**Background**

Builders of welding cells buy robot arms and fit them into their own lines. For long frames and vehicle parts they need a floor-mounted, six-axis arc welding arm with a long reach. On present arms the torch cable hangs outside, catches on clamps and wears out early. Cabinet, pendant and welding supply are bought separately. The maker is a foundry and machine shop building 400 arms a year. Its boring head stops at 100 mm diameter.

**Goals**

- Carry 6 kg at 2,008 mm, measured from the base axis to the wrist centre.
- Axis speeds, from the floor up: 225, 205, 220, 430, 430 and 630°/s.
- Travel: base ±150°; shoulder 90° back and 140° forward from upright; elbow 150° up and 75° down from square; forearm roll ±140°; wrist bend ±120°; tool turn ±180°.
- Load moments of 10 N m about the forearm roll and wrist bend axes, and 5 N m about the tool axis.
- Repeatability at the wire of ±0.1 mm.
- Keep the torch cable from snagging, and let it be changed without stripping the arm.

**Constraints**

- Mass at most 310 kg, for the cell builders' hoists.
- The last 400 mm of forearm, with the wrist but without the torch, passes a slot 230 mm wide.
- Floor plates have M16 anchors on a 300 mm square. A replaced arm must return to its place.
- Torch cable: 30 mm outside, bend radius at least 90 mm, 1.2 mm wire, 350 A, shielding gas at 0.3 bar.
- 200 V three-phase drives; 4,650 W of motors in all.
- Spatter, fume and grinding dust. Welding current must not reach the arm.
- Works cost at most €15,000 without cabinet.

# The design

**What the brief loads**

The worst static case is the arm stretched level. I estimate 50 kg for the lower arm, 35 kg for the elbow with drives and wire feeder, 12 kg for the forearm, 5 kg for wrist and torch, and add the 6 kg payload. These masses are still to be weighed. About the shoulder they give (50 × 0.38 + 35 × 0.76 + 12 × 1.36 + 11 × 1.9) × 9.81 ≈ 810 N m. At the wrist, 10 N m allows a 6 kg load 170 mm from the wrist centre.

**Cable route and links**

1. **The torch cable runs inside.** Outside, it would sweep past the clamps. It goes from a feeder behind the elbow through the forearm and out through the tool flange. This makes J4 and J6 hollow: their liners have 56 and 34 mm bores. The larger one also passes the 12 mm sleeve with the wrist motors' leads.

2. **Link lengths.** The shoulder stands 185 mm forward, the lower arm is 760 mm, and the forearm is 1,044 mm with a 200 mm offset. Reach is 185 + 760 + √(1,044² + 200²) = 2,008 mm. The offset leaves room for the J3 drive under the cable's path.

3. **The wrist hangs on one side.** A symmetrical fork with a belt in each cheek takes about 121 mm each side: 113 mm to the pulley's outer face, then clearance, cover and screw heads. That makes 242 mm, too wide for the slot. A single beam carries both belts and reaches 140 mm one way and 66 mm the other, 206 mm in all. It also leaves the cable open near the wrist, where it can bow and be reached.

4. **The lower arm also stands on one side.** A fork would close round the elbow and its cables. The single arm must resist twist when J1 swings, so a cast web, with three core openings, makes a box section behind the harness trough. At mid-height the whole arm is 181 × 121 mm with 7 mm walls.

**Turning the base without winding up the harness**

5. A motor on the J1 axis would block the harness. The motor therefore stands 104 mm aside and drives a hollow reducer through 24 and 80 teeth. A 34 mm bundle rises through 38 mm bushes, with about 0.9 m free to twist.

6. The reducer's bearings carry the whole arm. At J2's peak torque the tilting moment is 2,900 + 108 × 9.81 × 0.185 ≈ 3,100 N m, before the arm's inertia forces are counted, against 3,920 N m allowed. Those forces act 0.4 m above the bearings, so 2 kN would use up the rest: they must be worked out before release, and J2's peak torque limited if need be. With the arm over a diagonal of the anchor square that is 3,100/0.424 ≈ 7.3 kN on one M16. Two 12 mm dowel holes return a replaced arm to its floor plate.

**Torque and speed, axis by axis**

7. J1 to J3 use cycloidal reducers, whose main bearings are also the joints' bearings.

- J1: 1,400 W, 122.5:1, 650 N m rated. The stretched arm has about 125 kg m², so the 1,950 N m peak starts it at about 16 rad/s², before the motor's own inertia is counted. Motor speed is 225/6 × 122.5 = 4,594 rpm.
- J2: 2,000 W, 129:1. It needs 810 N m and has 980; the reducer is rated at 1,225. Motor speed is 4,408 rpm. Fifteen M10 screws at about 48 kN grip with 15 × 48 × 0.15 × 67 mm ≈ 7,200 N m, against the 2,900 N m peak.
- J3: 900 W, 121:1. It needs (12 × 0.6 + 11 × 1.14) × 9.81 ≈ 190 N m and has 410; the reducer is rated at 412. Motor speed is 4,437 rpm.
- J4: 150 W, 60:1. It needs 10 N m plus the offset weight of beam and wrist, and has 20, at 4,300 rpm.
- J5: 100 W, 60:1. It needs 10 N m, the torch counted as load, plus about 3 kg × 9.81 × 0.06 m ≈ 2 N m for the wrist itself, and has 14; the strain wave unit is rated at 17. Motor speed is 4,300 rpm.
- J6: 100 W, 44.5:1. It needs 5 N m and has 11, at 4,670 rpm. Its motor also turns with J5, which adds up to 250 rpm.

The large motors are wound for 5,000 rpm and the small ones for 6,000.

**Taking play out of the hollow joints**

8. For J4, a strain wave unit with a bore this large would take too much of the cost aim. A standard 40:1 gearhead and one spur pair, 80 to 120 teeth, do the job. The pinion is split. Four springs of about 73 N at 26 mm radius turn its halves apart with 7.6 N m, or 11.4 N m at the joint. That exceeds the 10 N m load moment. The offset weight of beam and wrist comes on top, and 1.4 N m of it parts the teeth. It must be worked out and the springs matched to it; then contact of the spur teeth in every pose is to be tested.

9. J6 is driven by a belt, a shaft through the J5 bore, a bevel pair and ground spur gears. A motor at the flange would block the cable or lengthen the wrist. The spur pair's 0.03 mm of play becomes 0.03 × 150/37.8 = 0.12 mm at the wire.

**Keeping 350 A in the torch**

10. The power hose passes through a hollow shock sensor to a brass core. A laminate sleeve separates the core from its shell. A laminate disc, with insulated screws and a ceramic dowel, separates the torch from the flange.

**Making 400 a year**

- Sand casting suits the large links: die-casting tools would not pay at this volume. The base is grey iron, which is cheap, and no axis has to move its weight. Turret and lower arm are ductile iron, for shock. Hood, elbow, forearm tube, wrist beam and wrist housing are A356, to save weight higher up.
- The J2 and J3 reducer pilots (186 and 133 mm) and motor pilots (110 mm) exceed the boring head. They are finished by circular milling in one holding, which keeps the input gear true to its reducer; honing would only follow the bores that it finds. The elbow's 165 mm J4 bearing seat is too large as well, and must be milled likewise.
- Covers are laser cut, without press tools. Side box and elbow box have NBR gaskets.
- Spur gears are 16MnCr5, hobbed and case-hardened. Seal tubes are C45 with hardened, ground tracks.
- Motors, reducers, bearings, seals, belts, bevel gears, feeder, shock sensor and connectors are bought.

**Assembly and service**

1. Fit the stop block to the base. Bolt the J1 reducer under the turret, then join them from below.
2. Fit the harness tube from above and its seal from below; then the sole plate, trunk bracket and J1 motor.
3. Fit the J2 drive and lower arm, then the elbow, built on the bench with its J3 drive and J4 bearing.
4. Add the forearm tube, J4 gear and J4 drive.
5. Build wrist and beam together, tension the belts and bolt the beam to the tube.
6. Pull in, clamp and plug the harness, and grease the gears. Close hood and covers, then fit feeder and torch.
7. Zero each axis with a gauge key in its pair of 6 mm slots.

The lower harness clamp is reached through the connector panel, so the harness can be changed with the arm on its anchors. Most grease plugs are reached from outside; the two J1 outlets lie under the hood.

**Check against the brief**

- Payload and reach: met by calculation, 6 kg at 2,008 mm.
- Speeds: within the motors' speed limits, but near top speed the large motors give less than their rated torque. Lifting the stretched arm at 205°/s takes 810 × 3.58 ≈ 2,900 W from J2's 2,000 W motor: its short-time torque curve must cover this, or the drive must change. Then to be tested with 6 kg and the arm stretched.
- Travel: met. J1 ±170°, J2 100° back and 155° forward, J3 170° up and 85° down, J4 ±155°, J5 ±135°, J6 ±205°.
- Load moments: met by calculation if the torch counts as part of the load, with 20, 14 and 11 N m rated. The margin is thinnest at J5, about 2 N m.
- Mass: met, 278 of 310 kg.
- Slot: met, 206 of 230 mm.
- Repeatability: to be tested. I estimate 0.15 mm of J6 play from flank to flank, and J1's spur pair adds 0.2/80/36.75 × 2,008 ≈ 0.14 mm, so accurate seams may need an approach from one side.
- Anchors and replacement: met, with 18 mm holes on a 300 mm square and the two dowel holes.
- Torch cable: inside the arm and open at the wrist. There its bow can still snag, and needs a guard unless a trial among clamps shows otherwise. Its 90 mm radius at both ends of J5, its life, and its exchange without stripping the arm are to be tested.
- Current, gas flow and insulation: to be tested. The PPS-GF40 nozzle bush sits at the hot end and is the first part to watch.
- Motors: met, 4,650 W at 200 V.
- Spatter and dust: to be tested. The hood, connector panel, battery lid and the arm and beam covers have no gaskets, and need them if dust gets in.
- Cost: not costed; the parts list must be priced against €15,000. Sand castings, laser-cut covers and the J4 gearhead serve it.

**Trade-offs and open points**

- The elbow's cable box stops J3 from folding right round.
- At both ends of J3 the conduit bends tighter than the 1.5 diameters it is made for; its leads lie loose inside. This is still open: the loop there must be lengthened before release.
- The feeder line passes the arm cover's edge by only about 2 mm. That is too little for a moving line: a clip must move outward, or the edge be guarded.
- The tool face is special, because the cable takes the middle.
- Torch neck and core are replaced together.
- Small voids may remain where the turret's buttress meets the shoulder, so the first castings are sectioned there. If voids show, the casting's feeding must change.

**Next steps**

1. Change the machining note for the J2 and J3 pilots: the model that follows still has them honed. This holds up its release.
2. Measure the size and common axis of these pilots on the first milled turret and elbow, before more are machined.

design.py (build123d, millimetres) builds the pieces and their assembly, and ends with product, the parts list, where each made piece names the folder of its shop programs. Its other words: bodies: what moves as one, the first standing still; joins: how the copies of a body hold; joints: a tree, each at 0 in the pose drawn; couples: gears, screws, belts and cables; cables: drawn only; order: each copy with the way it comes from, and how far; show: about six seconds of the product at work; stands: false if it is held, hung or bolted down; mounted: what a wall, door or bench holds; yearly: how many are made in a year; spec: the ratings, loads, sizes and flows of such a product; drives: what moves each axis; tools: tool points with their payload. Part 1 of 5:

FILE: design.py
"""Six-axis long-reach arc welding robot with a hollow wrist: 6 kg at 2008 mm."""

import math
from bisect import bisect
from collections import namedtuple
from functools import cache
from itertools import accumulate

from build123d import *


# ---------------------------------------------------------------- axes and pose
SHOULDER_X, SHOULDER_Z = 185, 525  # J2 from J1 and from the floor
ARM_LENGTH = 760  # J2 to J3
ELBOW_OFFSET = 200  # J3 to the J4 axis
FOREARM_LENGTH = 1044  # along J4 to the wrist centre
FLANGE_X = 100  # wrist centre to the tool flange
J2_POSE, J3_POSE, J5_POSE = -40, 4, 100  # forward from upright, down from square, down from straight

# Each link has a frame of its own: x forward, y to the robot's left, z up when the arm stands square.
FLOOR = Location()
ARM = Pos(SHOULDER_X, 0, SHOULDER_Z) * Rot(0, J2_POSE, 0)
ELBOW = ARM * Pos(0, 0, ARM_LENGTH) * Rot(0, J3_POSE, 0)
FOREARM = ELBOW * Pos(0, 0, ELBOW_OFFSET)
WRIST = FOREARM * Pos(FOREARM_LENGTH, 0, 0) * Rot(0, J5_POSE, 0)

# ---------------------------------------------------------------- shop standards
STOCK = 3  # machining stock on castings
DRAFT = 1.2
LEAD = 0.8  # lead-in of milled seats
BREAK = 0.5  # chamfer of turned edges
FIT, PRESS = 0.03, 0.05  # taken off a spigot that slides in, added to one that is pressed
LOCATE, HOT_PRESS = 0.02, 0.08  # play of a ground spigot that holds two gears' centres; what steel needs to stay tight in warm aluminium
MILLED_PLAY = 0.1  # on a large milled seat whose centring doesn't matter, so that a bought h7 spigot enters it
SHEET, GASKET, SHIM = 3, 0.5, 0.3
RUBBER, SQUEEZED = 1, 0.85  # a cover's gasket, free and fitted
PITCH = {3: 0.5, 4: 0.7, 5: 0.8, 6: 1, 8: 1.25, 10: 1.5, 12: 1.75}
CLEAR = {3: 3.4, 4: 4.5, 5: 5.5, 6: 6.6, 8: 9, 10: 11, 12: 13.5}
CAP_HEAD = {3: (5.5, 2.5), 4: (7, 3), 5: (8.5, 4), 6: (10, 5), 8: (13, 6), 10: (16, 8), 12: (18, 10)}  # ISO 4762: head, key
DRILL_POINT, JIG_POINT = 140, 118
AXES = {"X": ((1, 0, 0), (0, 1, 0), (0, 0, 1)), "Y": ((0, 1, 0), (1, 0, 0), (0, 0, 1)), "Z": ((0, 0, 1), (1, 0, 0), (0, 1, 0))}

# Machined features. way: the side that the tool comes from; level: the coordinate along that axis; (u, v): the two other coordinates.
Flat = namedtuple("Flat", "name way level rim height", defaults=(STOCK + 1,))
Seat = namedtuple("Seat", "name way level d height centre fit", defaults=((0, 0), False))
Boss = namedtuple("Boss", "name way level d height centre")  # a spigot: what stands round it is cut away
Pocket = namedtuple("Pocket", "name way level rim height")
Holes = namedtuple("Holes", "name way level spots d depth kind pitch", defaults=("drill", 0))
Clip = namedtuple("Clip", "centre turn")  # a P-clip: where its bundle lies, and the way to its screw
ZERO_WIDTH, ZERO_DEPTH = 6, 5  # a gauge key enters both zero slots of an axis when that stands at zero


def polar(radius, angle, centre=(0, 0)):
    return (centre[0] + radius * math.cos(math.radians(angle)), centre[1] + radius * math.sin(math.radians(angle)))


def ring(circle, count, first=0, centre=(0, 0)):
    return [polar(circle / 2, first + 360 * k / count, centre) for k in range(count)]


def three_groups(circle, count, step, first=0, centre=(0, 0)):
    """Screws between the three cranks of a cycloidal reducer."""
    return [polar(circle / 2, first + 120 * g + step * (k - (count - 1) / 2), centre) for g in range(3) for k in range(count)]


def corners(u0, u1, v0, v1, r):
    return [(u0 + r, v0 + r, r), (u1 - r, v0 + r, r), (u1 - r, v1 - r, r), (u0 + r, v1 - r, r)]


def clip_reach(d):
    """From the middle of a P-clip's bundle to its screw."""
    return d / 2 + 10


def clip_screws(clips, d):
    return [polar(clip_reach(d), clip.turn, clip.centre) for clip in clips]


def zero_slot(axis, way, level, radius, angle, centre=(0, 0)):
    """A notch in the rim of a face that looks toward the next link."""
    floor = level - ZERO_DEPTH if way[0] == "+" else level + ZERO_DEPTH
    return Pocket(f"{axis} zero slot", way, floor, [(*polar(radius + out, angle, centre), ZERO_WIDTH / 2) for out in (-3, 5)], ZERO_DEPTH + 1)


def at(way, level, centre=(0, 0), turn=0):
    """The plane at that level which looks along way; its x lies turn degrees from u toward v."""
    n, u, v = (Vector(a) for a in AXES[way[1]])
    along_u, along_v = polar(1, turn)
    return Plane(n * level + u * centre[0] + v * centre[1], u * along_u + v * along_v, n if way[0] == "+" else -n)


def wrapped(rim, grow=0):
    """The face whose edge runs anticlockwise round the circles (u, v, r); a negative r is a hollow corner."""
    rim = [(u, v, r + grow) for u, v, r in rim]
    if len(rim) == 1:
        return Face(Wire.make_circle(rim[0][2], at("+Z", 0, rim[0])))
    normals = [math.degrees(math.atan2(b[1] - a[1], b[0] - a[0]) - math.acos((a[2] - b[2]) / math.dist(a[:2], b[:2]))) for a, b in zip(rim, rim[1:] + rim[:1])]
    edges = []
    for k, (a, b) in enumerate(zip(rim, rim[1:] + rim[:1])):
        come, go = normals[k - 1], normals[k]
        sweep = (go - come) % 360 if a[2] > 0 else -((come - go) % 360)
        edges.append(Edge.make_three_point_arc(*(polar(a[2], come + sweep * f, a) for f in (0, 0.5, 1))))
        edges.append(Edge.make_line(polar(a[2], go, a), polar(b[2], go, b)))
    return Face(Wire(edges))


def prism(axis, rim, start, end, grow=0, edges=(0, 0), draft=0):
    """The rim extruded along an axis from start to end, with these edge radii there, and narrowing by draft."""
    plane = at("-Y" if axis == "Y" else "+" + axis, start)
    way = Vector(AXES[axis][0]) * math.copysign(1, end - start)
    outline = plane * wrapped(rim, grow)
    with BuildPart() as block:
        extrude(outline if outline.normal_at().dot(way) > 0 else -outline, amount=abs(end - start), taper=draft)
        for radius, side in zip(edges, (0, -1)):
            if radius:
                fillet(block.faces().sort_by(Axis((0, 0, 0), way))[side].edges(), radius)
    return block.solid()


def rod(axis, centre, d, start, end, **shape):
    return prism(axis, [(*centre, d / 2)], start, end, **shape)


def revolved(axis, profile, centre=(0, 0)):
    """A round body from its half section: corners (radius, level), or (radius, level, rounding)."""
    with BuildPart() as part:
        with BuildSketch(Plane.XZ) as half:
            Polygon(*[p[:2] for p in profile], align=None)
            for p in profile:
                if len(p) > 2:
                    fillet(half.vertices().sort_by_distance((p[0], p[1], 0))[0], p[2])
        revolve(axis=Axis.Z)
    return at("+" + axis, 0, centre) * part.solid()


def blended(a, b, radius):
    """Two bodies joined, with a fillet along their seam."""
    with BuildPart() as joined:
        add(a)
        add(b)
        fillet(joined.edges(Select.NEW), radius)
    return joined.solid()


def stepped(start, outside, inside=(), chamfer=BREAK):
    """Half section of a turned piece. Steps are (diameter, end level), or (diameter, end diameter, end level) for a cone; every square edge is broken."""
    def side(steps):
        points, level = [], start
        for step in steps:
            points += [p for p in ((step[0] / 2, level), (step[-2] / 2, step[-1])) if p not in points[-1:]]
            level = step[-1]
        return points
    loop = side(outside) + side(inside or [(0, outside[-1][-1])])[::-1]
    profile = []
    for before, corner, after in zip(loop[-1:] + loop, loop, loop[1:] + loop[:1]):
        come, go = Vector(corner) - Vector(before), Vector(after) - Vector(corner)
        size = min(chamfer, come.length / 3, go.length / 3)
        square = corner[0] and come.normalized().cross(go.normalized()).Z > 0.9
        profile += [tuple(Vector(corner) - come.normalized() * size)[:2], tuple(Vector(corner) + go.normalized() * size)[:2]] if square else [corner]
    return profile


def tap_drill(holes):
    """Diameter and depth of the hole under a thread."""
    pitch = holes.pitch or PITCH[holes.d]
    return {8: 6.8, 12: 10.2}.get(holes.d, holes.d - pitch) if not holes.pitch else holes.d - pitch, holes.depth + 2 * pitch


def cutters(feature):
    """The room that a machined feature takes."""
    sign = 1 if feature.way[0] == "+" else -1
    if isinstance(feature, (Flat, Pocket)):
        return [prism(feature.way[1], feature.rim, feature.level, feature.level + sign * feature.height)]
    r = feature.d / 2
    if isinstance(feature, Boss):
        top = feature.height
        return [at(feature.way, feature.level, feature.centre) * revolved("Z", [(r, 0), (r + 50, 0), (r + 50, top + STOCK + 1), (r - LEAD, top + STOCK + 1), (r - LEAD, top), (r, top - LEAD)])]
    if isinstance(feature, Seat):
        mouth = [(r, feature.height - LEAD), (r + LEAD, feature.height)] if feature.fit else [(r, feature.height)]
        return [at(feature.way, feature.level, feature.centre) * revolved("Z", [(0, 0), (r, 0), *mouth, (0, feature.height)])]
    side, point = [(r, 0), (r, -feature.depth)], 0
    if feature.kind == "tap":
        d, depth = tap_drill(feature)
        side += [(d / 2, -feature.depth), (d / 2, -depth)]
    if feature.kind in ("tap", "blind ream", "dimple"):
        point = side[-1][0] / math.tan(math.radians(JIG_POINT if feature.kind == "dimple" else DRILL_POINT) / 2)
    hole = revolved("Z", [(0, 0), *side, (0, side[-1][1] - point)])
    return [at(feature.way, feature.level, spot) * hole for spot in feature.spots]


def machine(features):
    """Cuts the features out of the part that is being built."""
    for feature in features:
        add(cutters(feature), mode=Mode.SUBTRACT, clean=False)


def tapped(holes):
    """The threads of a bought part."""
    return [{"male": False, "d": h.d, "pitch": h.pitch or PITCH[h.d], "from": list(at(h.way, h.level, s).origin), "to": list(at(h.way, h.level, s).offset(-h.depth).origin)}
            for h in holes if "tap" in h.kind for s in h.spots]


def section(x, y0, y1, z0, z1, above, below, mid):
    """The outline across a sculpted link: y0 to y1 wide at height mid, z0 to z1 high; above and below say how full it is, 2 an ellipse, 6 nearly square."""
    y, half, edges = (y0 + y1) / 2, (y1 - y0) / 2, []
    for high, power in ((z1 - mid, above), (z0 - mid, below)):
        lean = math.tan(math.radians(2 * DRAFT)) * abs(high)
        turns = [k * math.pi / 400 for k in range(401)]
        rise = [abs(math.sin(t)) ** (2 / power) if 0 < k < 400 else 0 for k, t in enumerate(turns)]
        fine = [Vector(x, y + (half - lean * r) * math.copysign(abs(math.cos(t)) ** (2 / power), math.cos(t)), mid + high * r) for t, r in zip(turns, rise)]
        run = [0, *accumulate((b - a).length for a, b in zip(fine, fine[1:]))]
        spots = [(bisect(run, s := run[-1] * k / 12) - 1, s) for k in range(1, 12)]
        points = [fine[0], *(fine[i] + (fine[i + 1] - fine[i]) * ((s - run[i]) / (run[i + 1] - run[i])) for i, s in spots), fine[-1]]
        ways = [Vector(0, -lean, way * high).normalized() * (run[-1] / 12) for way in (1, -1)]
        edges.append(Edge.make_spline(points, ways, parameters=list(range(13)), scale=False))
    return Wire(edges)


def sculpted(rows, fullness, mid, plane, wall=0, span=None, count=12):
    """A smooth solid through rows (x, y0, y1, z0, z1) along the plane's x; with wall, the room inside it over span."""
    rates = [[(v - u) / (b[0] - a[0]) for u, v in zip(a, b)] for a, b in zip(rows, rows[1:])]
    slopes = [rates[0], *([2 * p * q / (p + q) if p * q > 0 else 0 for p, q in zip(a, b)] for a, b in zip(rates, rates[1:])), rates[-1]]
    first, last = span or (rows[0][0], rows[-1][0])
    sections = []
    for i in range(count):
        x = first + (last - first) * i / (count - 1)
        k = min(bisect([row[0] for row in rows], x), len(rows) - 1) - 1
        h = rows[k + 1][0] - rows[k][0]
        t = (x - rows[k][0]) / h
        row = [(1 + 2 * t) * (1 - t) ** 2 * a + t * (1 - t) ** 2 * h * p + t * t * (3 - 2 * t) * b + t * t * (t - 1) * h * q for a, b, p, q in zip(rows[k], rows[k + 1], slopes[k], slopes[k + 1])]
        sections.append(plane * section(x, row[1] + wall, row[2] - wall, row[3] + wall, row[4] - wall, *fullness, mid))
    return Solid.make_loft(sections)


UPRIGHT = Plane((0, 0, 0), (0, 0, 1), (0, 1, 0))  # rows (z, x0, x1, y0, y1)

Gear = namedtuple("Gear", "module teeth start end backlash")
HOBBED, SPRUNG, GROUND = 0.1, 0.04, 0.015


def centres(a, b):
    return a.module * (a.teeth + b.teeth) / 2


def tip(gear):
    return gear.module * (gear.teeth + 2)


def tooth_gaps(gear):
    """The gaps between involute teeth of 20 degrees; a tooth stands on +x."""
    m, pitch = gear.module, gear.module * gear.teeth / 2
    base, root, top = pitch * math.cos(math.radians(20)), pitch - 1.25 * m, pitch + 1.1 * m
    involute = lambda r: math.tan(math.acos(base / r)) - math.acos(base / r)
    half_gap = lambda r: math.degrees((math.pi / 2 * m + gear.backlash) / (2 * pitch) - involute(pitch) + involute(r))
    foot = max(base, pitch - 0.9 * m)
    flank = [(r, half_gap(r)) for r in (foot, (2 * foot + top) / 3, top)]
    floor = min(flank[0][1], math.degrees(0.42 * m / root))
    with BuildPart() as gap:
        with BuildSketch(Plane.XY.offset(gear.start - 0.1)):
            with BuildLine():
                for side in (1, -1):
                    ThreePointArc(*(polar(r, side * a) for r, a in flank))
                Polyline(polar(foot, flank[0][1]), polar(root, floor), polar(root, -floor), polar(foot, -flank[0][1]))
                Polyline(polar(top, flank[2][1]), (top + m, 0), polar(top, -flank[2][1]))
            make_face()
        extrude(amount=gear.end - gear.start + 0.2)
    return [Rot(0, 0, 360 * (k + 0.5) / gear.teeth) * gap.solid() for k in range(gear.teeth)]


# ---------------------------------------------------------------- motors and reducers
# AC servo motors: flange face on z = 0, shaft toward -z, sockets toward +x.
Frame = namedtuple("Frame", "flange flange_t body circle count screw pilot pilot_h shaft shaft_l key brake_l encoder encoder_l socket")
LARGE = Frame(130, 12, 122, 145, 4, 8, 110, 6, 22, 49, 6, 36, 90, 42, 26)
MEDIUM = Frame(60, 7, 60, 70, 4, 5, 50, 3, 11, 25, 4, 24, 54, 22, 14)
SMALL = Frame(40, 5, 40, 46, 2, 4, 30, 2.5, 8, 24, 0, 26, 38, 24, 7)
# The three large motors have the high-speed winding of robot motors, 0.63 N m an ampere. Full speed is for short moves, at less than rated torque.
Motor = namedtuple("Motor", "frame stator_l watts newton_metres rpm top_rpm grams")
MOTORS = {
    "J1": Motor(LARGE, 92, 1400, 6.7, 2000, 5000, 8600), "J2": Motor(LARGE, 114, 2000, 9.55, 2000, 5000, 10800), "J3": Motor(LARGE, 70, 900, 4.3, 2000, 5000, 6600),
    "J4": Motor(MEDIUM, 48, 150, 0.48, 3000, 6000, 1200), "J5": Motor(SMALL, 62, 100, 0.32, 3000, 6000, 700), "J6": Motor(SMALL, 62, 100, 0.32, 3000, 6000, 700),
}
RUN = 0.1  # play between the fixed and the turning parts of a bought unit
O_RING, O_GROOVE, O_WIDTH = 2, 1.6, 2.7  # cord, and depth and width of its groove
MOTOR_RING_Z, CASE_RING_Z = -3, -10

# Cycloidal reducers: the case's seat on z = 0, the carrier's face toward +z.
Reducer = namedtuple("Reducer", "flange flange_t body back carrier bore case_spots case_screw carrier_spots carrier_screw dowel ratio torque moment grams")
REDUCER_FRONT, REDUCER_FACE = 32, 50
J1_REDUCER = Reducer(250, 25, 200, 18, 176, 70, ring(226, 8, 22.5), 12, ring(140, 12, 15), 12, (50, 0), 36.75, 1176, 3920, 19500)
J2_REDUCER = Reducer(221, 15, 186, 22, 160, 35, ring(203, 12, 15), 10, three_groups(134, 5, 17), 10, (-67, 0), 129, 1225, 3430, 13900)
J3_REDUCER = Reducer(159, 15, 133, 22, 118, 35, ring(146, 16, 11.25), 6, three_groups(98, 3, 24), 10, (-49, 0), 121, 412, 1660, 6300)
DOWEL_D, DOWEL_L = 8, 20
# J2 and J3 have the same levels across the robot.
CHEEK_Y, CASE_Y, MOTOR_Y = -90, -72, 8
CARRIER_Y = CASE_Y - REDUCER_FACE
INPUT_HUB, MOTOR_WALL, VENT_R, HUB_RING_SEAT = 40, 24, 74, 50
J2_CLOCK, J3_CLOCK = 20, 55  # where the first group of arm screws lies


def turned_by(spots, angle, centre=(0, 0)):
    return [polar(math.hypot(*s), math.degrees(math.atan2(s[1], s[0])) + angle, centre) for s in spots]


def turned_rim(rim, angle, centre):
    return [(*spot, r) for spot, (_, _, r) in zip(turned_by([c[:2] for c in rim], angle, centre), rim)]


def motor_spots(frame, centre=(0, 0), turn=0):
    return ring(frame.circle, frame.count, 45 + turn, centre)


def drive_seats(name, reducer, centre):
    """What a housing needs to take a reducer on its right and a motor on its left. Both pilots are finished to H7 in one holding: the input gear then runs within 0.03 of the reducer's axis."""
    # they are too large for the boring head, and are honed
    screw = reducer.case_screw
    return [
        Seat(f"{name} flange recess", "-Y", CASE_Y, reducer.flange + 3, CASE_Y - CHEEK_Y, centre),
        Seat(f"{name} reducer pilot", "-Y", CASE_Y + reducer.back + 2, reducer.body, reducer.back + 2, centre, True),
        Holes(f"{name} case screws", "-Y", CASE_Y, turned_by(reducer.case_spots, 0, centre), screw, 15 + 2 * PITCH[screw], "tap"),
        Seat(f"{name} motor pilot", "+Y", MOTOR_Y - MOTOR_WALL - 1, LARGE.pilot, MOTOR_WALL + 1, centre, True),
        Holes(f"{name} motor screws", "+Y", MOTOR_Y, motor_spots(LARGE, centre), LARGE.screw, 15, "tap"),
        Holes(f"{name} grease outlet", "+Y", MOTOR_Y, [polar(VENT_R, 0, centre)], 10, MOTOR_WALL + 8, "through tap", 1),
    ]


def drive_room(reducer, centre):
    """The cored grease room behind a reducer."""
    recess, pilot, floor = reducer.flange / 2 + 1.5 - STOCK, reducer.body / 2 - STOCK, CASE_Y + reducer.back + 2 - STOCK
    wall, bore = MOTOR_Y - MOTOR_WALL, LARGE.pilot / 2 - STOCK
    return revolved("Y", [(0, CHEEK_Y - 8), (recess, CHEEK_Y - 8), (recess, CASE_Y - STOCK), (pilot, CASE_Y - STOCK), (pilot, floor), (pilot - 6, floor),
                          (pilot - 7, wall, 3), (bore, wall), (bore, MOTOR_Y + 8), (0, MOTOR_Y + 8)], centre)


# ---------------------------------------------------------------- base
FOOT, FOOT_T, FOOT_CORNER = 370, 28, 26
ANCHOR_SQUARE, ANCHOR_HOLE = 300, 18
DRUM_R, DRUM_TOP, DRUM_WALL = 194, 156, 11
SHELF_UNDER, SHELF_TOP, SHELF_BOSS = 52, 76, 200
BOX_X, BOX_HALF, BOX_TOP, BOX_WALL = -305, 115, 135, 8
BATTERY_X, BATTERY_TOP = -228, 184
ANCHORS = [(sx * ANCHOR_SQUARE / 2, sy * ANCHOR_SQUARE / 2) for sx, sy in ((1, 1), (-1, 1), (-1, -1), (1, -1))]
PANEL_RIM = corners(-BOX_HALF + 5, BOX_HALF - 5, 8, BOX_TOP - 3, 6)
PANEL_SPOTS = [(y, z) for z in (18, BOX_TOP - 13) for y in (-99, 0, 99)]
LID_RIM = corners(BOX_X + 1, BATTERY_X - 2, -BOX_HALF + 6, BOX_HALF - 6, 6)
LID_SPOTS = [(x, y) for x in (BOX_X + 12, BATTERY_X - 13) for y in (-99, 99)]
# Three flange sockets of the MIL-DTL-5015 shell sizes 40, 28 and 20, so that no plug fits another's socket; pins: (diameter, circle, count)
Socket = namedtuple("Socket", "spot shell flange square pins")
SOCKETS = {"Power": Socket((-48, 70), 63.5, 70, 55.6, [(3.6, 46, 10), (1.6, 30, 14), (1.6, 16, 8)]),
           "Signal": Socket((18, 70), 44.5, 51, 39.7, [(1.6, 29, 18), (1.6, 19, 12), (1.6, 9, 5)]),
           "Feeder": Socket((68, 62), 31.8, 38, 29.4, [(1.6, 18, 12), (1.6, 8, 5)])}
SOCKET_SCREWS = [s for socket in SOCKETS.values() for s in ring(socket.square * math.sqrt(2), 4, 45, socket.spot)]
NIPPLE_SPOT, J1_PORT, SHELF_BORE = (68, 98), (-50, 0), 76  # grease goes from the panel to the bottom of the J1 reducer, whose seal comes out downward
TRUNK_D, TRUNK_CLAMP, TRUNK_CLAMP_Z = 34, Clip((-177, 0), -90), 45  # the harness is clamped to a bracket, which is screwed on through the panel's opening
TRUNK_SCREW, TRUNK_BRACKET_SPOTS = clip_screws([TRUNK_CLAMP], TRUNK_D), [(-28, 66), (14, 66)]
PANEL_T, EARTH_SPOT, EARTH_X = 4, (0, 85), -205
BOX_BOSSES = [EARTH_SPOT, *TRUNK_BRACKET_SPOTS]
# A plate is let into the sole. It shuts the base, and the harness's greased loop slides on it
SOLE_RIM, SOLE_Z, SOLE_T = [(0, 0, 187), (-165, 128, -20), (-279, 96, 12), (-279, -96, 12), (-165, -128, -20)], 5, 2
SOLE_SPOTS = [*(polar(177, angle) for angle in (60, 120, 240, 300)), (-281, 98), (-281, -98)]
BATTERY_CENTRE, BATTERY_HALF = (-262, 0), 45
BATTERY_SPOTS = [(BATTERY_CENTRE[0], y) for y in (-BATTERY_HALF, BATTERY_HALF)]
STOP_X, STOP_SIZE, STOP_BACK = 191, (36, 42, 25), 150
STOP_FLOOR, STOP_Z = STOP_X - 12, DRUM_TOP - STOP_SIZE[2] / 2  # the block is let into its boss, whose walls take the blow
STOP_SPOTS = [(-8.5, STOP_Z), (8.5, STOP_Z)]
STOP_BOSS = corners(-28, 28, STOP_Z - 27, DRUM_TOP - 1, 5)
STOP_TIE, STOP_RIBS = 24, (-34, 34)  # a tie across the rim and two ribs lead the blow into the drum and the shelf
FLOOR_DOWELS = [(168, -118), (168, 118)]  # they put the robot back on its floor plate
J1_ANGLE = 106  # where the J1 motor stands
BASE_FEATURES = [
    Flat("sole", "-Z", 0, corners(BOX_X - 10, DRUM_R + 10, -DRUM_R - 10, DRUM_R + 10, 5)),
    Flat("screw face", "-Z", SHELF_UNDER, [(0, 0, SHELF_BOSS / 2 - 8)]),
    Holes("floor dowels", "-Z", 0, FLOOR_DOWELS, 12, 14, "blind ream"),
    Pocket("sole plate seat", "-Z", SOLE_Z, SOLE_RIM, SOLE_Z + 1),
    Holes("sole plate screws", "-Z", SOLE_Z, SOLE_SPOTS, 4, 9, "tap"),
    Seat("carrier pilot", "+Z", SHELF_TOP, J1_REDUCER.carrier + MILLED_PLAY, 5, fit=True),
    Flat("carrier boss", "+Z", SHELF_TOP + 5, [(0, 0, SHELF_BOSS / 2 + 2)]),
    Holes("carrier screws", "+Z", SHELF_TOP, J1_REDUCER.carrier_spots, CLEAR[12], SHELF_TOP - SHELF_UNDER),
    Holes("carrier dowel", "+Z", SHELF_TOP, [J1_REDUCER.dowel], DOWEL_D, DOWEL_L / 2 + 1, "blind ream"),
    Holes("grease way", "+Z", SHELF_TOP, [J1_PORT], 16, SHELF_TOP - SHELF_UNDER),
    zero_slot("J1", "+Z", DRUM_TOP, DRUM_R - 4, 90),
    Holes("anchor spot faces", "+Z", FOOT_T + 1, ANCHORS, 32, 3, "flat"),
    Holes("anchors", "+Z", FOOT_T - 2, ANCHORS, ANCHOR_HOLE, FOOT_T - 2),
    Flat("lid face", "+Z", BATTERY_TOP, corners(BOX_X - 10, BATTERY_X + 5, -BOX_HALF - 5, BOX_HALF + 5, 5)),
    Holes("lid screws", "+Z", BATTERY_TOP, LID_SPOTS, 5, 11, "tap"),
    Flat("panel face", "-X", BOX_X, corners(-BOX_HALF - 5, BOX_HALF + 5, -5, BATTERY_TOP + 5, 5), 8),
    Holes("panel screws", "-X", BOX_X, PANEL_SPOTS, 5, 11, "tap"),
    Holes("earth and bracket seats", "-X", EARTH_X - STOCK, BOX_BOSSES, 20, STOCK, "flat"),
    Holes("earth and bracket screws", "-X", EARTH_X, BOX_BOSSES, 6, 10.5, "tap"),
    Flat("stop face", "+X", STOP_X, corners(-34, 34, STOP_Z - 32, STOP_Z + 16, 5)),
    Pocket("stop seat", "+X", STOP_FLOOR, corners(-STOP_SIZE[0] / 2 - FIT, STOP_SIZE[0] / 2 + FIT, STOP_Z - 19, DRUM_TOP + 12, 5.5), STOP_X - STOP_FLOOR + 1),
    Holes("stop screws", "+X", STOP_FLOOR, STOP_SPOTS, 10, 20.5, "tap"),
]


@cache
def base_body():
    half, cut = FOOT / 2 - 4, FOOT / 2 - 4 - FOOT_CORNER
    foot = [(*p, 4) for k in range(4) for p in turned_by([(half, cut), (cut, half)], 90 * k)]
    drum = revolved("Z", [(0, -STOCK), (DRUM_R, -STOCK), (DRUM_R - 3, DRUM_TOP, 3), (0, DRUM_TOP)])
    with BuildPart() as body:
        add(blended(drum, prism("Z", corners(BOX_X - 5, -140, -BOX_HALF, BOX_HALF, 10), -STOCK, BOX_TOP, edges=(0, 5), draft=DRAFT), 8))
        add(prism("Z", foot, -STOCK, FOOT_T, edges=(0, 2), draft=DRAFT))
        add(revolved("Z", [(0, 20), (DRUM_R + 6, 20), (DRUM_R + 6, FOOT_T), (DRUM_R - 0.6, FOOT_T, 5), (DRUM_R - 1, FOOT_T + 8), (0, FOOT_T + 8)]) & prism("Z", foot, 0, 40, grow=-3))  # blend into the drum
        add(prism("Z", corners(BOX_X - 5, BATTERY_X + 2, -BOX_HALF, BOX_HALF, 10), -STOCK, BATTERY_TOP + STOCK, draft=DRAFT))
        add(prism("X", STOP_BOSS, DRUM_R - 12, STOP_X + STOCK))
    return body.solid()


@cache
def base_rooms():
    inside, boss = DRUM_R - DRUM_WALL, SHELF_BOSS / 2
    with BuildPart() as rooms:
        add(revolved("Z", [(0, -20), (inside, -20), (inside - 1, 58, 8), (boss - 8, 58), (boss - 12, SHELF_UNDER - STOCK), (SHELF_BORE / 2, SHELF_UNDER - STOCK), (SHELF_BORE / 2, SHELF_TOP + STOCK),
                           (J1_REDUCER.carrier / 2 - STOCK, SHELF_TOP + STOCK), (J1_REDUCER.carrier / 2 - STOCK, SHELF_TOP + 5 + STOCK), (boss - 2, SHELF_TOP + 5 + STOCK), (boss, 72),
                           (inside - 2, 72, 8), (inside - 3, DRUM_TOP + 20), (0, DRUM_TOP + 20)]))
        for angle in range(30, 360, 60):  # ribs under the shelf; the front pair stays above the harness's loop
            add(Rot(0, 0, angle) * prism("Y", [(boss + 2, 54, 5), (inside + 4, 45 if angle in (30, 330) else 14, 5), (inside + 4, 62, 5)], -6, 6), mode=Mode.SUBTRACT)
        add(prism("X", STOP_BOSS, STOP_BACK, DRUM_R), mode=Mode.SUBTRACT)
        add(prism("Y", corners(STOP_BACK - 1, DRUM_R, DRUM_TOP - STOP_TIE, DRUM_TOP + 4, 3), -120, 120), mode=Mode.SUBTRACT)
        add([prism("Z", corners(STOP_BACK + 2, DRUM_R, y - 7, y + 7, 4), 65, DRUM_TOP - 10) for y in STOP_RIBS], mode=Mode.SUBTRACT)
        add(prism("Z", corners(BOX_X + 18, -140, -BOX_HALF + BOX_WALL + 3, BOX_HALF - BOX_WALL - 3, 10), -20, BOX_TOP - BOX_WALL, edges=(0, 5)).cut(rod("Z", (0, 0), 2 * DRUM_R - 2, -30, BOX_TOP)))
        add([rod("X", spot, 19, EARTH_X - 2, 8 - DRUM_R) for spot in BOX_BOSSES], mode=Mode.SUBTRACT)
        add(prism("X", corners(-50, 50, -20, 55, 10), -DRUM_R - 12, -160))
        add(prism("Z", corners(-205, -130, -102, 102, 5), -20, SOLE_Z + STOCK))
        add([rod("Z", spot, 16, -25, 22, edges=(0, 3)) for spot in SOLE_SPOTS], mode=Mode.SUBTRACT)
        add(prism("X", corners(-88, 88, 29, BOX_TOP - 24, 10), BOX_X - 25, BOX_X + 30))
        add(prism("Z", corners(BOX_X + 19, BATTERY_X - 11, -88, 88, 8), BOX_TOP - 20, BATTERY_TOP + 20))
    return rooms.part


def cast(body, rooms, features):
    """A casting: its body, less its cored rooms, machined."""
    with BuildPart() as casting:
        add(body)
        add(rooms, mode=Mode.SUBTRACT)
        machine(features)
    return casting.solid()


def make_base():
    return cast(base_body(), base_rooms(), BASE_FEATURES)


# ---------------------------------------------------------------- turret
DISC_R, DISC_UNDER, DISC_TOP, DECK_Z = 218, 160, 201, 206
J1_SEAT_Z = SHELF_TOP + REDUCER_FACE
J1_GEAR, J1_PINION = Gear(2, 80, 158, 176, HOBBED), Gear(2, 24, 156, 178, HOBBED)
J1_MOTOR = polar(centres(J1_GEAR, J1_PINION), J1_ANGLE)
HARNESS_TUBE, TUBE_SPOTS, TUBE_RING_Z, DECK_UNDER = 50, ring(60, 3, 30), 196, 181
SHOULDER, SHOULDER_R = (SHOULDER_X, SHOULDER_Z), 130
CHEEK_RIM = [(80, 196, 28), (168, 196, 28), (*SHOULDER, SHOULDER_R + 3)]
BUTTRESS_ROWS = [(192, 56, 200, -40, 104), (250, 58, 222, -40, 92), (340, 64, 258, -40, 76), (432, 76, 298, -40, 62)]
BUTTRESS_ROOM = (207, 392)
SIDE_Y, SIDE_INNER_Y, SIDE_WALL = -247, -92, 8
SIDE_FACE_Y = SIDE_Y + SQUEEZED
SIDE_RIM = [(-176, 208, 12), (156, 208, 12), (156, 272, 12), (30, 318, 12), (-60, 318, 12), (-176, 291, 12)]
SIDE_SPOTS = [(-176, 208), (156, 272), (4, 318), (-176, 291)]
SIDE_BOLTS = [(-12, 208), (156, 208)]
CONDUIT_D, LINE_D, LINE_SPOT, LINE_HOLE = 52, 17, (-192, 252), 26
# Each end of the conduit is clamped to a cast boss by a spacer, which takes a screw of the cover. It leaves its box through a split grommet, in a slot that the cover shuts
CLIP_BAND, CLIP_LEGS, CLAMP_POST = 2.6, 2, 60
CONDUIT_OUT, CLAMP_DEPTH = CLAMP_POST + CLIP_LEGS - CLIP_BAND - CONDUIT_D / 2, CLAMP_POST + CLIP_LEGS
CONDUIT_SLOT = [(0, -50, CONDUIT_D / 2 + 6), (0, 0, CONDUIT_D / 2 + 6)]
SIDE_CLAMP = Clip((58, 284), -36)
(SIDE_POST,) = clip_screws([SIDE_CLAMP], CONDUIT_D)


def conduit_way(clamp, cover_y, a, b):
    """Where the conduit from a clamp crosses the outside of the wall between two corners of a box, and how far it leans there."""
    slope = math.degrees(math.atan2(a[1] - b[1], a[0] - b[0]))
    lean, out = clamp.turn - slope, polar(1, slope + 90)
    x, z = polar((a[2] + sum((p - c) * n for p, c, n in zip(a, clamp.centre, out))) / math.cos(math.radians(lean)), clamp.turn + 90, clamp.centre)
    return Pos(x, cover_y + CONDUIT_OUT, z) * Rot(0, -slope, 0), lean


SIDE_WAY, SIDE_LEAN = conduit_way(SIDE_CLAMP, SIDE_Y, *SIDE_RIM[2:4])
HOOD_RIM = [(-170, -62, 22), (22, -62, 22), (22, 152, 22), (-86, 152, 22), (-170, 58, 22)]
HOOD_SPOTS = [(-172, -64), (24, -64), (-172, 56)]
EYE_SPOTS = [((-90, -233), 328), ((84, 166), DECK_Z + 4)]
REAR_PAD, FRONT_PAD = ((-128, -160), 322), ((-156, 238), 180)
STRIKER, STRIKER_D, STRIKER_ROOT, STRIKER_TOP, STRIKER_NOTCH = (-209, 0), 24, DISC_UNDER + 16, DISC_UNDER + 56, 76
TRUNK_WAY, TRUNK_POST = -123, 50  # the way from the J1 bore to the side box
DECK_CLAMP = Clip(polar(68, TRUNK_WAY), TRUNK_WAY - 90)
DECK_SCREW = clip_screws([DECK_CLAMP], TRUNK_D)
WINDOW_CENTRE, WINDOW_RIM = (-74, 259), corners(-66, 66, -37, 37, 16)  # from the side box into the hood
LEAD_HOLE, LEAD_HOLE_D, LEAD_BUSH_Y = (200, 350), 44, (62, 78)  # where the J2 motor's leads leave the column
CHEEK_HOLES = [(107, 365), (91, 333)]  # for the user's cable clips
J1_PLUGS = [polar(66, angle) for angle in (170, 275)]  # the old grease comes out here
TURRET_FEATURES = [
    Flat("J1 case seat", "-Z", J1_SEAT_Z, [(0, 0, 134)]),
    Seat("J1 reducer pilot", "-Z", J1_SEAT_Z + J1_REDUCER.back + 2, J1_REDUCER.body + MILLED_PLAY, J1_REDUCER.back + 2, fit=True),
    Holes("J1 case screws", "-Z", J1_SEAT_Z, turned_by(J1_REDUCER.case_spots, J1_ANGLE), 12, 23, "tap"),
    Seat("striker bore", "-Z", STRIKER_TOP, STRIKER_D, STRIKER_TOP - STRIKER_ROOT, STRIKER, True),
    zero_slot("J1", "-Z", DISC_UNDER, DISC_R - 2, 90),
    Flat("deck", "+Z", DECK_Z, [(u, v, r + 0.5) for u, v, r in HOOD_RIM]),
    Seat("J1 motor pilot", "+Z", DECK_Z - LARGE.pilot_h - 1, LARGE.pilot, LARGE.pilot_h + 1, J1_MOTOR, True),
    Seat("J1 pinion room", "+Z", J1_PINION.start - 10, 60, DECK_Z - J1_PINION.start + 10, J1_MOTOR),
    Seat("harness tube bore", "+Z", DECK_UNDER - 2, HARNESS_TUBE, DECK_Z - DECK_UNDER + 2, fit=True),
    Holes("J1 motor screws", "+Z", DECK_Z, motor_spots(LARGE, J1_MOTOR), 8, 15, "tap"),
    Holes("harness tube screws", "+Z", DECK_Z, TUBE_SPOTS, 4, 9, "tap"),
    Holes("hood posts", "+Z", DECK_Z, HOOD_SPOTS, 8, 14, "tap"),
    Holes("trunk post", "+Z", DECK_Z, DECK_SCREW, 6, 14, "tap"),
    Holes("J1 grease plugs", "+Z", DECK_Z, J1_PLUGS, 10, DECK_Z - DECK_UNDER + 1, "through tap", 1),
    *[Flat(f"eye seat {k + 1}", "+Z", z, [(*spot, 21)]) for k, (spot, z) in enumerate(EYE_SPOTS)],
    *[Holes(f"eye {k + 1}", "+Z", z, [spot], 12, 24, "tap") for k, (spot, z) in enumerate(EYE_SPOTS)],
    Flat("rear pad seat", "+Z", REAR_PAD[1], [(*REAR_PAD[0], 24)]),
    Holes("rear pad", "+Z", REAR_PAD[1], [REAR_PAD[0]], 8, 14, "tap"),
    Flat("shoulder face", "-Y", CHEEK_Y, [(*SHOULDER, SHOULDER_R + 2)]),
    Flat("motor face", "+Y", MOTOR_Y, [(*SHOULDER, 88)]),
    *drive_seats("J2", J2_REDUCER, SHOULDER),
    zero_slot("J2", "-Y", CHEEK_Y, SHOULDER_R - 2, 180, SHOULDER),
    Holes("cheek holes", "-Y", CHEEK_Y + 4, CHEEK_HOLES, 6, 7, "tap"),
    Flat("side face", "-Y", SIDE_FACE_Y, corners(-195, 175, 190, 345, 5)),
    Holes("side plate screws", "-Y", SIDE_FACE_Y, SIDE_SPOTS, 6, 15, "tap"),
    Holes("side plate bolts", "-Y", SIDE_FACE_Y, SIDE_BOLTS, 8, 15, "tap"),
    Holes("conduit clamp seat", "-Y", SIDE_Y + CLAMP_DEPTH - STOCK, [SIDE_POST], 20, STOCK, "flat"),
    Holes("conduit clamp", "-Y", SIDE_Y + CLAMP_DEPTH, [SIDE_POST], 6, 12, "tap"),
    Flat("front pad seat", "+X", FRONT_PAD[1], [(*FRONT_PAD[0], 25)]),
    Holes("front pad", "+X", FRONT_PAD[1], [FRONT_PAD[0]], 8, 14, "tap"),
]


@cache
def turret_body():
    disc = revolved("Z", [(0, J1_SEAT_Z - STOCK), (127, J1_SEAT_Z - STOCK), (129, 184, 6), (194, 184, 6), (196, DISC_UNDER), (DISC_R, DISC_UNDER, 3), (DISC_R, DISC_TOP, 16), (0, DISC_TOP)])
    cheek = prism("Y", CHEEK_RIM, CHEEK_Y + 4, MOTOR_Y - 2, edges=(22, 16)).cut(rod("Z", (0, 0), 600, 150, 190))
    with BuildPart() as column:
        add(sculpted(BUTTRESS_ROWS, (4.5, 4.5), -10, UPRIGHT, count=6))
        fillet(column.faces().sort_by(Axis.Z)[-1].edges(), 6)
        add(blended(cheek, prism("Y", turned_rim([(110, -24, 6), (136, -12, 6), (136, 12, 6), (110, 24, 6)], 104, SHOULDER), CHEEK_Y + 10, MOTOR_Y - 8, edges=(4, 4)), 5))  # lug on the shoulder
    with BuildPart() as side_box:  # its front runs on into the column
        add(prism("Y", SIDE_RIM, SIDE_FACE_Y - STOCK, CHEEK_Y + 30))
        add(prism("Z", corners(-220, 84, SIDE_INNER_Y, 0, 4), 150, 400), mode=Mode.SUBTRACT)
    with BuildPart() as body:
        add(blended(disc, column.part, 7))
        add(prism("Z", HOOD_RIM, 186, DECK_Z + STOCK))
        add(prism("Z", [(STRIKER[0], y, 16) for y in (-16, 16)], DISC_UNDER, STRIKER_TOP + 6, edges=(0, 3)))
        add(rod("Z", J1_MOTOR, 80, J1_PINION.start - 20, 190, edges=(6, 0)))
        add(rod("Y", SHOULDER, 2 * SHOULDER_R, CHEEK_Y - STOCK, CHEEK_Y + 40))
        add(rod("Y", SHOULDER, 172, 0, MOTOR_Y + STOCK))
        add(prism("Y", turned_rim([(116, -14, 6), (144, -8, 6), (144, 8, 6), (116, 14, 6)], 12, SHOULDER), MOTOR_Y - 32, MOTOR_Y - 5, edges=(4, 4)))  # lug on the shoulder's front
        add(side_box.part)
        for spot, z in EYE_SPOTS:
            add(rod("Z", spot, 32, z - 33, z + STOCK))
        add(rod("Z", REAR_PAD[0], 42, REAR_PAD[1] - 20, REAR_PAD[1] + STOCK))
        add(rod("X", FRONT_PAD[0], 48, FRONT_PAD[1] - 21, FRONT_PAD[1] + STOCK))
    return body.solid()


@cache
def turret_rooms():
    pilot, top = J1_REDUCER.body / 2 - STOCK, J1_SEAT_Z + J1_REDUCER.back + 2 - STOCK
    with BuildPart() as side:
        add(prism("Y", SIDE_RIM, SIDE_Y - 20, SIDE_INNER_Y - SIDE_WALL, grow=-SIDE_WALL))
        add([rod("Y", spot, 21, SIDE_Y - 25, SIDE_INNER_Y) for spot in SIDE_SPOTS + SIDE_BOLTS], mode=Mode.SUBTRACT)
        add(rod("Z", EYE_SPOTS[0][0], 30, EYE_SPOTS[0][1] - 36, 345), mode=Mode.SUBTRACT)
        add(rod("Z", REAR_PAD[0], 30, REAR_PAD[1] - 22, 345), mode=Mode.SUBTRACT)
        add(rod("X", FRONT_PAD[0], 30, FRONT_PAD[1] - 23, 185), mode=Mode.SUBTRACT)
        add(rod("Y", SIDE_POST, 19, SIDE_Y + CLAMP_DEPTH - 2, SIDE_INNER_Y), mode=Mode.SUBTRACT)
        add(SIDE_WAY * prism("Z", CONDUIT_SLOT, -SIDE_WALL - 4, 10))
        add(rod("X", LINE_SPOT, LINE_HOLE, -200, -170))
        add(at("+Y", SIDE_INNER_Y, WINDOW_CENTRE) * prism("Z", WINDOW_RIM, -20, 2))
    with BuildPart() as rooms:
        add(revolved("Z", [(0, 100), (pilot, 100), (pilot, top), (88, top), (87, DECK_UNDER, 3), (HARNESS_TUBE / 2 - STOCK, DECK_UNDER), (HARNESS_TUBE / 2 - STOCK, DECK_Z + 15), (0, DECK_Z + 15)]))
        add(drive_room(J2_REDUCER, SHOULDER))
        add(rod("Y", SHOULDER, 2 * SHOULDER_R - 26, -44, -15, edges=(8, 8)))
        add(prism("Y", [(81, 222, 16), (176, 222, 16), (248, 430, 16), (81, 450, 16)], CHEEK_Y + 17, -14, edges=(10, 0)).cut(rod("Y", SHOULDER, 2 * SHOULDER_R - 4, -100, 0)))
        add(sculpted(BUTTRESS_ROWS, (4.5, 4.5), -10, UPRIGHT, 11, BUTTRESS_ROOM, 5))
        add(prism("X", corners(-50, 20, 225, 300, 20), 46, 100))  # the way of the J2 leads
        add(rod("Y", LEAD_HOLE, LEAD_HOLE_D, 20, 110))
        add(prism("X", corners(-STRIKER_NOTCH / 2, STRIKER_NOTCH / 2, DISC_UNDER - 20, STRIKER_ROOT, 6), STRIKER[0] - 26, STRIKER[0] + 24))
        add(side.part)
    return rooms.part


def make_turret():
    return cast(turret_body(), turret_rooms(), TURRET_FEATURES)


HOOD_TOP, HOOD_CROWN, HOOD_WALL, HOOD_BOSS = 352, 400, 4, 9
CROWN_RIM, HOOD_POST = corners(-92, 36, -20, 166, 24), 140
HOOD_FEATURES = [
    Flat("rim", "-Z", DECK_Z, corners(-200, 50, -90, 180, 5)),
    Holes("post seats", "-Z", DECK_Z + HOOD_POST - 4, HOOD_SPOTS, 20, 4, "flat"),
    Holes("screw seats", "+Z", HOOD_TOP + 2, HOOD_SPOTS, 15, 2, "flat"),
    Holes("screws", "+Z", HOOD_TOP, HOOD_SPOTS, CLEAR[8], HOOD_BOSS),
]


@cache
def hood_body():
    with BuildPart() as body:
        add(prism("Z", HOOD_RIM, DECK_Z - STOCK, HOOD_TOP, edges=(0, 7), draft=DRAFT))
        add(prism("Z", CROWN_RIM, HOOD_TOP - 12, HOOD_CROWN, edges=(0, 16), draft=4))
        add([rod("Z", spot, 14.6, HOOD_TOP - 2, HOOD_TOP + 1.6, draft=3) for spot in HOOD_SPOTS])
    return body.solid()


@cache
def hood_rooms():
    with BuildPart() as rooms:
        add(prism("Z", HOOD_RIM, DECK_Z - STOCK - 10, HOOD_TOP - HOOD_WALL, grow=-HOOD_WALL + 0.2, edges=(0, 4), draft=DRAFT))
        add(prism("Z", CROWN_RIM, HOOD_TOP - 12, HOOD_CROWN - HOOD_WALL, grow=-HOOD_WALL, edges=(0, 12), draft=4))
        for u, v in HOOD_SPOTS:  # screw bosses in the corners
            add(prism("Z", [(u, v, 9), (u + math.copysign(14, u + 50), v + math.copysign(14, v), 13)], HOOD_TOP - HOOD_BOSS, HOOD_TOP), mode=Mode.SUBTRACT)
        add(prism("Y", corners(-140, -8, 180, 296, 16), -100, -70))
        add(prism("X", corners(-42, 20, 180, 300, 20), 30, 60))
    return rooms.part


def make_turret_hood():
    return cast(hood_body(), hood_rooms(), HOOD_FEATURES)


# ---------------------------------------------------------------- lower arm
ARM_ROWS = [(0, -88, 84, -232, -97), (110, -104, 74, -238, -97), (220, -114, 65, -240, -99), (400, -122, 59, -240, -101), (560, -119, 60, -240, -100), (660, -104, 70, -238, -97), (760, -78, 78, -232, -97)]
ARM_FULLNESS, ARM_MID, ARM_WALL = (3, 4.5), -160, 7
ARM_FACE_Y, HUB_INNER_Y, HUB_OUTER_Y, HUB_PLATE_Y, WEB_Y = -222, -93, -150, -136, -163
ELBOW_HUB, ELBOW_HUB_R = (0, ARM_LENGTH), 92
ARM_COVER_SPOTS = [(x, z) for z in (170, 390, 586) for x in (-91, 24)]
ARM_PAD = ((-146, 552), 58)  # under the corner of the elbow's cable box
HARNESS_X, CLAMP_Y, ARM_CLAMP_Z = -34, WEB_Y + 1.5, (186, 582)
ARM_HUBS = [("J2", J2_REDUCER, (0, 0), J2_CLOCK, SHOULDER_R), ("J3", J3_REDUCER, ELBOW_HUB, J3_CLOCK, ELBOW_HUB_R)]
ARM_PLUGS = [centre for _, _, centre, _, _ in ARM_HUBS]  # grease goes in through the carriers' bores
ARM_CLAMP_SPOTS, ARM_EARTH, WEB_BOSS = [(HARNESS_X + clip_reach(CONDUIT_D), z) for z in ARM_CLAMP_Z], (HARNESS_X - 38, ARM_CLAMP_Z[0]), 9

ARM_FEATURES = [
    *[feature for name, reducer, centre, clock, r in ARM_HUBS for feature in (
        Seat(f"{name} skirt", "+Y", CARRIER_Y + 14, reducer.flange + 4, HUB_INNER_Y - CARRIER_Y - 13, centre),
        Seat(f"{name} carrier pilot", "+Y", CARRIER_Y, reducer.carrier + MILLED_PLAY, 14, centre, True),
        Seat(f"{name} O-ring seat", "+Y", CARRIER_Y - O_GROOVE, HUB_RING_SEAT, O_GROOVE, centre),
        zero_slot(name, "+Y", HUB_INNER_Y, r - 1, 180, centre),
        Holes(f"{name} arm screws", "+Y", CARRIER_Y, turned_by(reducer.carrier_spots, clock, centre), CLEAR[10], CARRIER_Y - HUB_PLATE_Y),
        Holes(f"{name} dowel", "+Y", CARRIER_Y, turned_by([reducer.dowel], clock, centre), DOWEL_D, CARRIER_Y - HUB_PLATE_Y, "ream"),
        Seat(f"{name} screw face", "-Y", HUB_PLATE_Y, reducer.carrier - 3, 30, centre))],
    Holes("grease plugs", "+Y", CARRIER_Y, ARM_PLUGS, 10, CARRIER_Y - HUB_PLATE_Y, "through tap", 1),
    Flat("cover face", "-Y", ARM_FACE_Y, corners(-130, 70, 60, 700, 5)),
    Holes("cover screws", "-Y", ARM_FACE_Y, ARM_COVER_SPOTS, 6, 11, "tap"),
    *[Pocket("clamp seat", "-Y", CLAMP_Y, corners(HARNESS_X - 22, HARNESS_X + 44, z - 12, z + 12, 7), 2) for z in ARM_CLAMP_Z],
    Holes("earth seat", "-Y", CLAMP_Y - 2.5, [ARM_EARTH], 14, 2.5, "flat"),
    Holes("clamp and earth screws", "-Y", CLAMP_Y, [*ARM_CLAMP_SPOTS, ARM_EARTH], 6, WEB_BOSS, "through tap"),
    Flat("pad seat", "+X", ARM_PAD[1], [(*ARM_PAD[0], 23)]),
    Holes("pad", "+X", ARM_PAD[1], [ARM_PAD[0]], 8, 14, "tap"),
]


@cache
def arm_body():
    face = ARM_FACE_Y - STOCK
    with BuildPart() as body:
        add(sculpted(ARM_ROWS, ARM_FULLNESS, ARM_MID, UPRIGHT))
        with BuildSketch(Plane.YZ):  # the outer side sweeps down to both hubs
            with BuildLine():
                Spline((HUB_OUTER_Y + 6, -10), (-176, 62), (face, 148), tangents=((-0.1, 1), (-0.3, 1)))
                Line((face, 148), (face, 618))
                Spline((face, 618), (-180, 690), (HUB_OUTER_Y + 6, ARM_LENGTH + 10), tangents=((0.3, 1), (0.1, 1)))
                Polyline((HUB_OUTER_Y + 6, ARM_LENGTH + 10), (-260, ARM_LENGTH + 10), (-260, -10), (HUB_OUTER_Y + 6, -10))
            make_face()
        extrude(amount=150, both=True, mode=Mode.SUBTRACT)
        for _, reducer, centre, _, r in ARM_HUBS:
            add(revolved("Y", [(0, HUB_INNER_Y), (r, HUB_INNER_Y, 2), (r - 1, -128, 10), (r - 24, HUB_OUTER_Y, 14), (0, HUB_OUTER_Y)], centre))
        add(rod("X", ARM_PAD[0], 40, ARM_PAD[1] - 22, ARM_PAD[1] + STOCK))
    return body.solid()


@cache
def arm_rooms():
    low, high = J2_REDUCER.carrier / 2 + 1, J3_REDUCER.carrier / 2 + 2
    with BuildPart() as trough:  # the harness lies in it from hub to hub
        add(prism("Y", [(0, 0, low), (212, 210, -200), (212, 590, -200), (*ELBOW_HUB, high), (HARNESS_X, 600, 49), (HARNESS_X, 170, 49)], -240, HUB_PLATE_Y - STOCK))
        add(prism("X", [(WEB_Y + 30, 140, 30), (-100, 80, 4), (-100, 690, 4), (WEB_Y + 30, 640, 30)], -120, 120), mode=Mode.SUBTRACT)
    with BuildPart() as rooms:
        add(sculpted(ARM_ROWS, ARM_FULLNESS, ARM_MID, UPRIGHT, ARM_WALL, (156, 612), 8))
        add(prism("Y", corners(-140, 90, 100, 700, 5), WEB_Y, WEB_Y + ARM_WALL), mode=Mode.SUBTRACT)
        add(prism("Y", corners(-140, 90, 100, 700, 5), -250, ARM_FACE_Y + 8), mode=Mode.SUBTRACT)
        add([rod("Y", spot, 18, -250, ARM_FACE_Y + 20) for spot in ARM_COVER_SPOTS], mode=Mode.SUBTRACT)
        add([rod("Y", spot, 18, WEB_Y, CLAMP_Y + WEB_BOSS) for spot in (*ARM_CLAMP_SPOTS, ARM_EARTH)], mode=Mode.SUBTRACT)
        add(rod("X", ARM_PAD[0], 26, ARM_PAD[1] - 22, 90), mode=Mode.SUBTRACT)
        add([prism("Y", [(HARNESS_X, z - 18, 28), (HARNESS_X, z + 18, 28)], WEB_Y - 5, WEB_Y + 12) for z in (262, 385, 508)])
        add(trough.part)
        for _, reducer, centre, _, _ in ARM_HUBS:
            skirt, pilot = reducer.flange / 2 + 2 - STOCK, reducer.carrier / 2 - STOCK
            add(revolved("Y", [(0, -80), (skirt, -80), (skirt, CARRIER_Y + 14 + STOCK), (pilot, CARRIER_Y + 14 + STOCK), (pilot, CARRIER_Y + STOCK), (0, CARRIER_Y + STOCK)], centre))
    return rooms.part


def make_lower_arm():
    return cast(arm_body(), arm_rooms(), ARM_FEATURES)


# ---------------------------------------------------------------- elbow
BARREL_R, BARREL_Y, NECK_Y = 100, 21, 32
ELBOW_NECK = [(0, 0, BARREL_R - 1), (164, 72, 37), (168, 176, 33), (122, 112, -13)]
J4_CENTRE, J4_CASE_R, J4_BACK, J4_FACE, J4_FRONT = (0, ELBOW_OFFSET), 98, 130, 201, 205
J4_GEAR, J4_PINION = Gear(1, 120, 138, 154, SPRUNG), Gear(1, 80, 137, 147.5, SPRUNG)
J4_SCISSOR = J4_PINION._replace(start=J4_PINION.end, end=J4_PINION.end + 7)  # the pinion's sprung half
J4_ANGLE = -45
J4_MOTOR = polar(centres(J4_GEAR, J4_PINION), J4_ANGLE, J4_CENTRE)
J4_BEARING = (80, 165, 22)  # bolted crossed roller bearing
J4_INNER_SPOTS, J4_OUTER_SPOTS, J4_RING_SPOTS = ring(97, 10), ring(148, 10), ring(181, 8, 22.5)
J4_LID_RIM = turned_rim([(0, 0, 83), (80, -72, -16), (centres(J4_GEAR, J4_PINION), 0, 57), (80, 72, -16)], J4_ANGLE, J4_CENTRE)
J4_LID_SPOTS = [*(polar(75, J4_ANGLE + a, J4_CENTRE) for a in (60, 120, 180, 240, 300)), *(polar(50.5, J4_ANGLE + a, J4_MOTOR) for a in (-55, 0, 55))]
J4_LID_DOWELS = [polar(75, J4_ANGLE + a, J4_CENTRE) for a in (90, 270)]
J4_DOWEL_D, DOWEL_SLOT_TRAVEL = 5, 1  # the second dowel enters a slot in the cover, which points at the first and lies square to the line of the gears' centres
J4_DOWEL_SLOT = [(*polar(way * DOWEL_SLOT_TRAVEL / 2, J4_ANGLE + 90, J4_LID_DOWELS[1]), (J4_DOWEL_D + FIT) / 2) for way in (-1, 1)]
J4_PLUG, J4_PLUG_X, J4_OUTLET = polar(25, J4_ANGLE, J4_MOTOR), J4_FRONT - 13, polar(54, J4_ANGLE + 180, J4_CENTRE)  # grease in and out
J4_ROOMS = (65, 44)  # radii round the ring gear and the pinion
JUNCTION_Y, JUNCTION_BACK, JUNCTION_WALL = -213, CHEEK_Y - 17, 6
JUNCTION_FACE_Y = JUNCTION_Y + SQUEEZED
JUNCTION_RIM = [(213, 70, 12), (213, 250, 12), (146, 250, 12), (108, 154, 12)]
JUNCTION_SPOTS = [(213, 70), (213, 250), (146, 250), (108, 154), (213, 160)]
JUNCTION_FRONT, SPOT_FACE, JUNCTION_HOLES = JUNCTION_RIM[0][0] + JUNCTION_RIM[0][2], 1.6, [(-111, 152), (-111, 232)]  # for the user's equipment, with screws that keep the threads clean
ELBOW_BOSS, ELBOW_BOSS_Y = (142, 76), -122
ELBOW_CLAMP = Clip((166, 132), -40)
(ELBOW_POST,), (ELBOW_WAY, ELBOW_LEAN) = clip_screws([ELBOW_CLAMP], CONDUIT_D), conduit_way(ELBOW_CLAMP._replace(turn=ELBOW_CLAMP.turn + 180), JUNCTION_Y, JUNCTION_RIM[3], JUNCTION_RIM[0])
BLOCK_Y, BLOCK_SPOTS = JUNCTION_BACK - 3, [(178, 206), (196, 206)]  # the plug block stands on the box's back wall
GROMMET_RIM = [(-2, 0, 27), (2, 0, 27)]  # where the motor leads leave the junction box
BACK_WALL_SLOPE = math.degrees(math.atan2(JUNCTION_RIM[2][1] - JUNCTION_RIM[3][1], JUNCTION_RIM[2][0] - JUNCTION_RIM[3][0]))
GROMMET_PLACE = Pos(JUNCTION_RIM[3][0], -141, JUNCTION_RIM[3][1]) * Rot(0, -BACK_WALL_SLOPE, 0) * Pos(50, 0, JUNCTION_RIM[3][2])
FEEDER_PAD_Z, BRACKET_SPOTS = 104, [(x, y) for x in (28, 78) for y in (-52, -14)]
ELBOW_FEATURES = [
    Flat("elbow face", "-Y", CHEEK_Y, [(0, 0, ELBOW_HUB_R + 2)]),
    Seat("motor recess", "+Y", MOTOR_Y, 176, NECK_Y - MOTOR_Y + 1),
    *drive_seats("J3", J3_REDUCER, (0, 0)),
    zero_slot("J3", "-Y", CHEEK_Y, ELBOW_HUB_R - 1, 180),
    Flat("cover face", "-Y", JUNCTION_FACE_Y, corners(85, 235, 48, 272, 5)),
    Holes("cover screws", "-Y", JUNCTION_FACE_Y, JUNCTION_SPOTS, 5, 15, "tap"),
    Holes("conduit clamp seat", "-Y", JUNCTION_Y + CLAMP_DEPTH - STOCK, [ELBOW_POST], 20, STOCK, "flat"),
    Holes("conduit clamp", "-Y", JUNCTION_Y + CLAMP_DEPTH, [ELBOW_POST], 6, 12, "tap"),
    Holes("plug block seats", "-Y", BLOCK_Y - STOCK, BLOCK_SPOTS, 20, STOCK, "flat"),
    Holes("plug block screws", "-Y", BLOCK_Y, BLOCK_SPOTS, 4, 9, "tap"),
    Flat("J4 front face", "+X", J4_FACE, [(*J4_CENTRE, J4_CASE_R + 1)]),
    Seat("J4 bearing seat", "+X", J4_FRONT - J4_BEARING[2], J4_BEARING[1], J4_BEARING[2] - J4_FRONT + J4_FACE, J4_CENTRE, True),
    Holes("J4 bearing screws", "+X", J4_FRONT - J4_BEARING[2], turned_by(J4_OUTER_SPOTS, 0, J4_CENTRE), 5, 15, "tap"),
    Holes("seal ring screws", "+X", J4_FACE, turned_by(J4_RING_SPOTS, 0, J4_CENTRE), 6, 16, "tap"),
    zero_slot("J4", "+X", J4_FACE, J4_CASE_R - 1, 90, J4_CENTRE),
    Holes("equipment seats", "+X", JUNCTION_FRONT, JUNCTION_HOLES, 11, SPOT_FACE, "flat"),
    Holes("equipment holes", "+X", JUNCTION_FRONT - SPOT_FACE, JUNCTION_HOLES, 6, 10, "tap"),
    Holes("J4 plug seat", "+X", J4_PLUG_X + STOCK, [J4_PLUG], 16, STOCK, "flat"),
    Holes("J4 grease plug", "+X", J4_PLUG_X, [J4_PLUG], 10, 31, "through tap", 1),
    Flat("J4 rear face", "-X", J4_BACK, [(u, v, r + 0.5) for u, v, r in J4_LID_RIM]),
    Holes("J4 lid dowels", "-X", J4_BACK, J4_LID_DOWELS, J4_DOWEL_D, 8, "blind ream"),
    Holes("J4 lid screws", "-X", J4_BACK, J4_LID_SPOTS, 5, 12, "tap"),
    Flat("feeder pad", "+Z", FEEDER_PAD_Z, corners(12, 94, -68, 2, 8)),
    Holes("feeder bracket screws", "+Z", FEEDER_PAD_Z, BRACKET_SPOTS, 6, 14, "tap"),
]
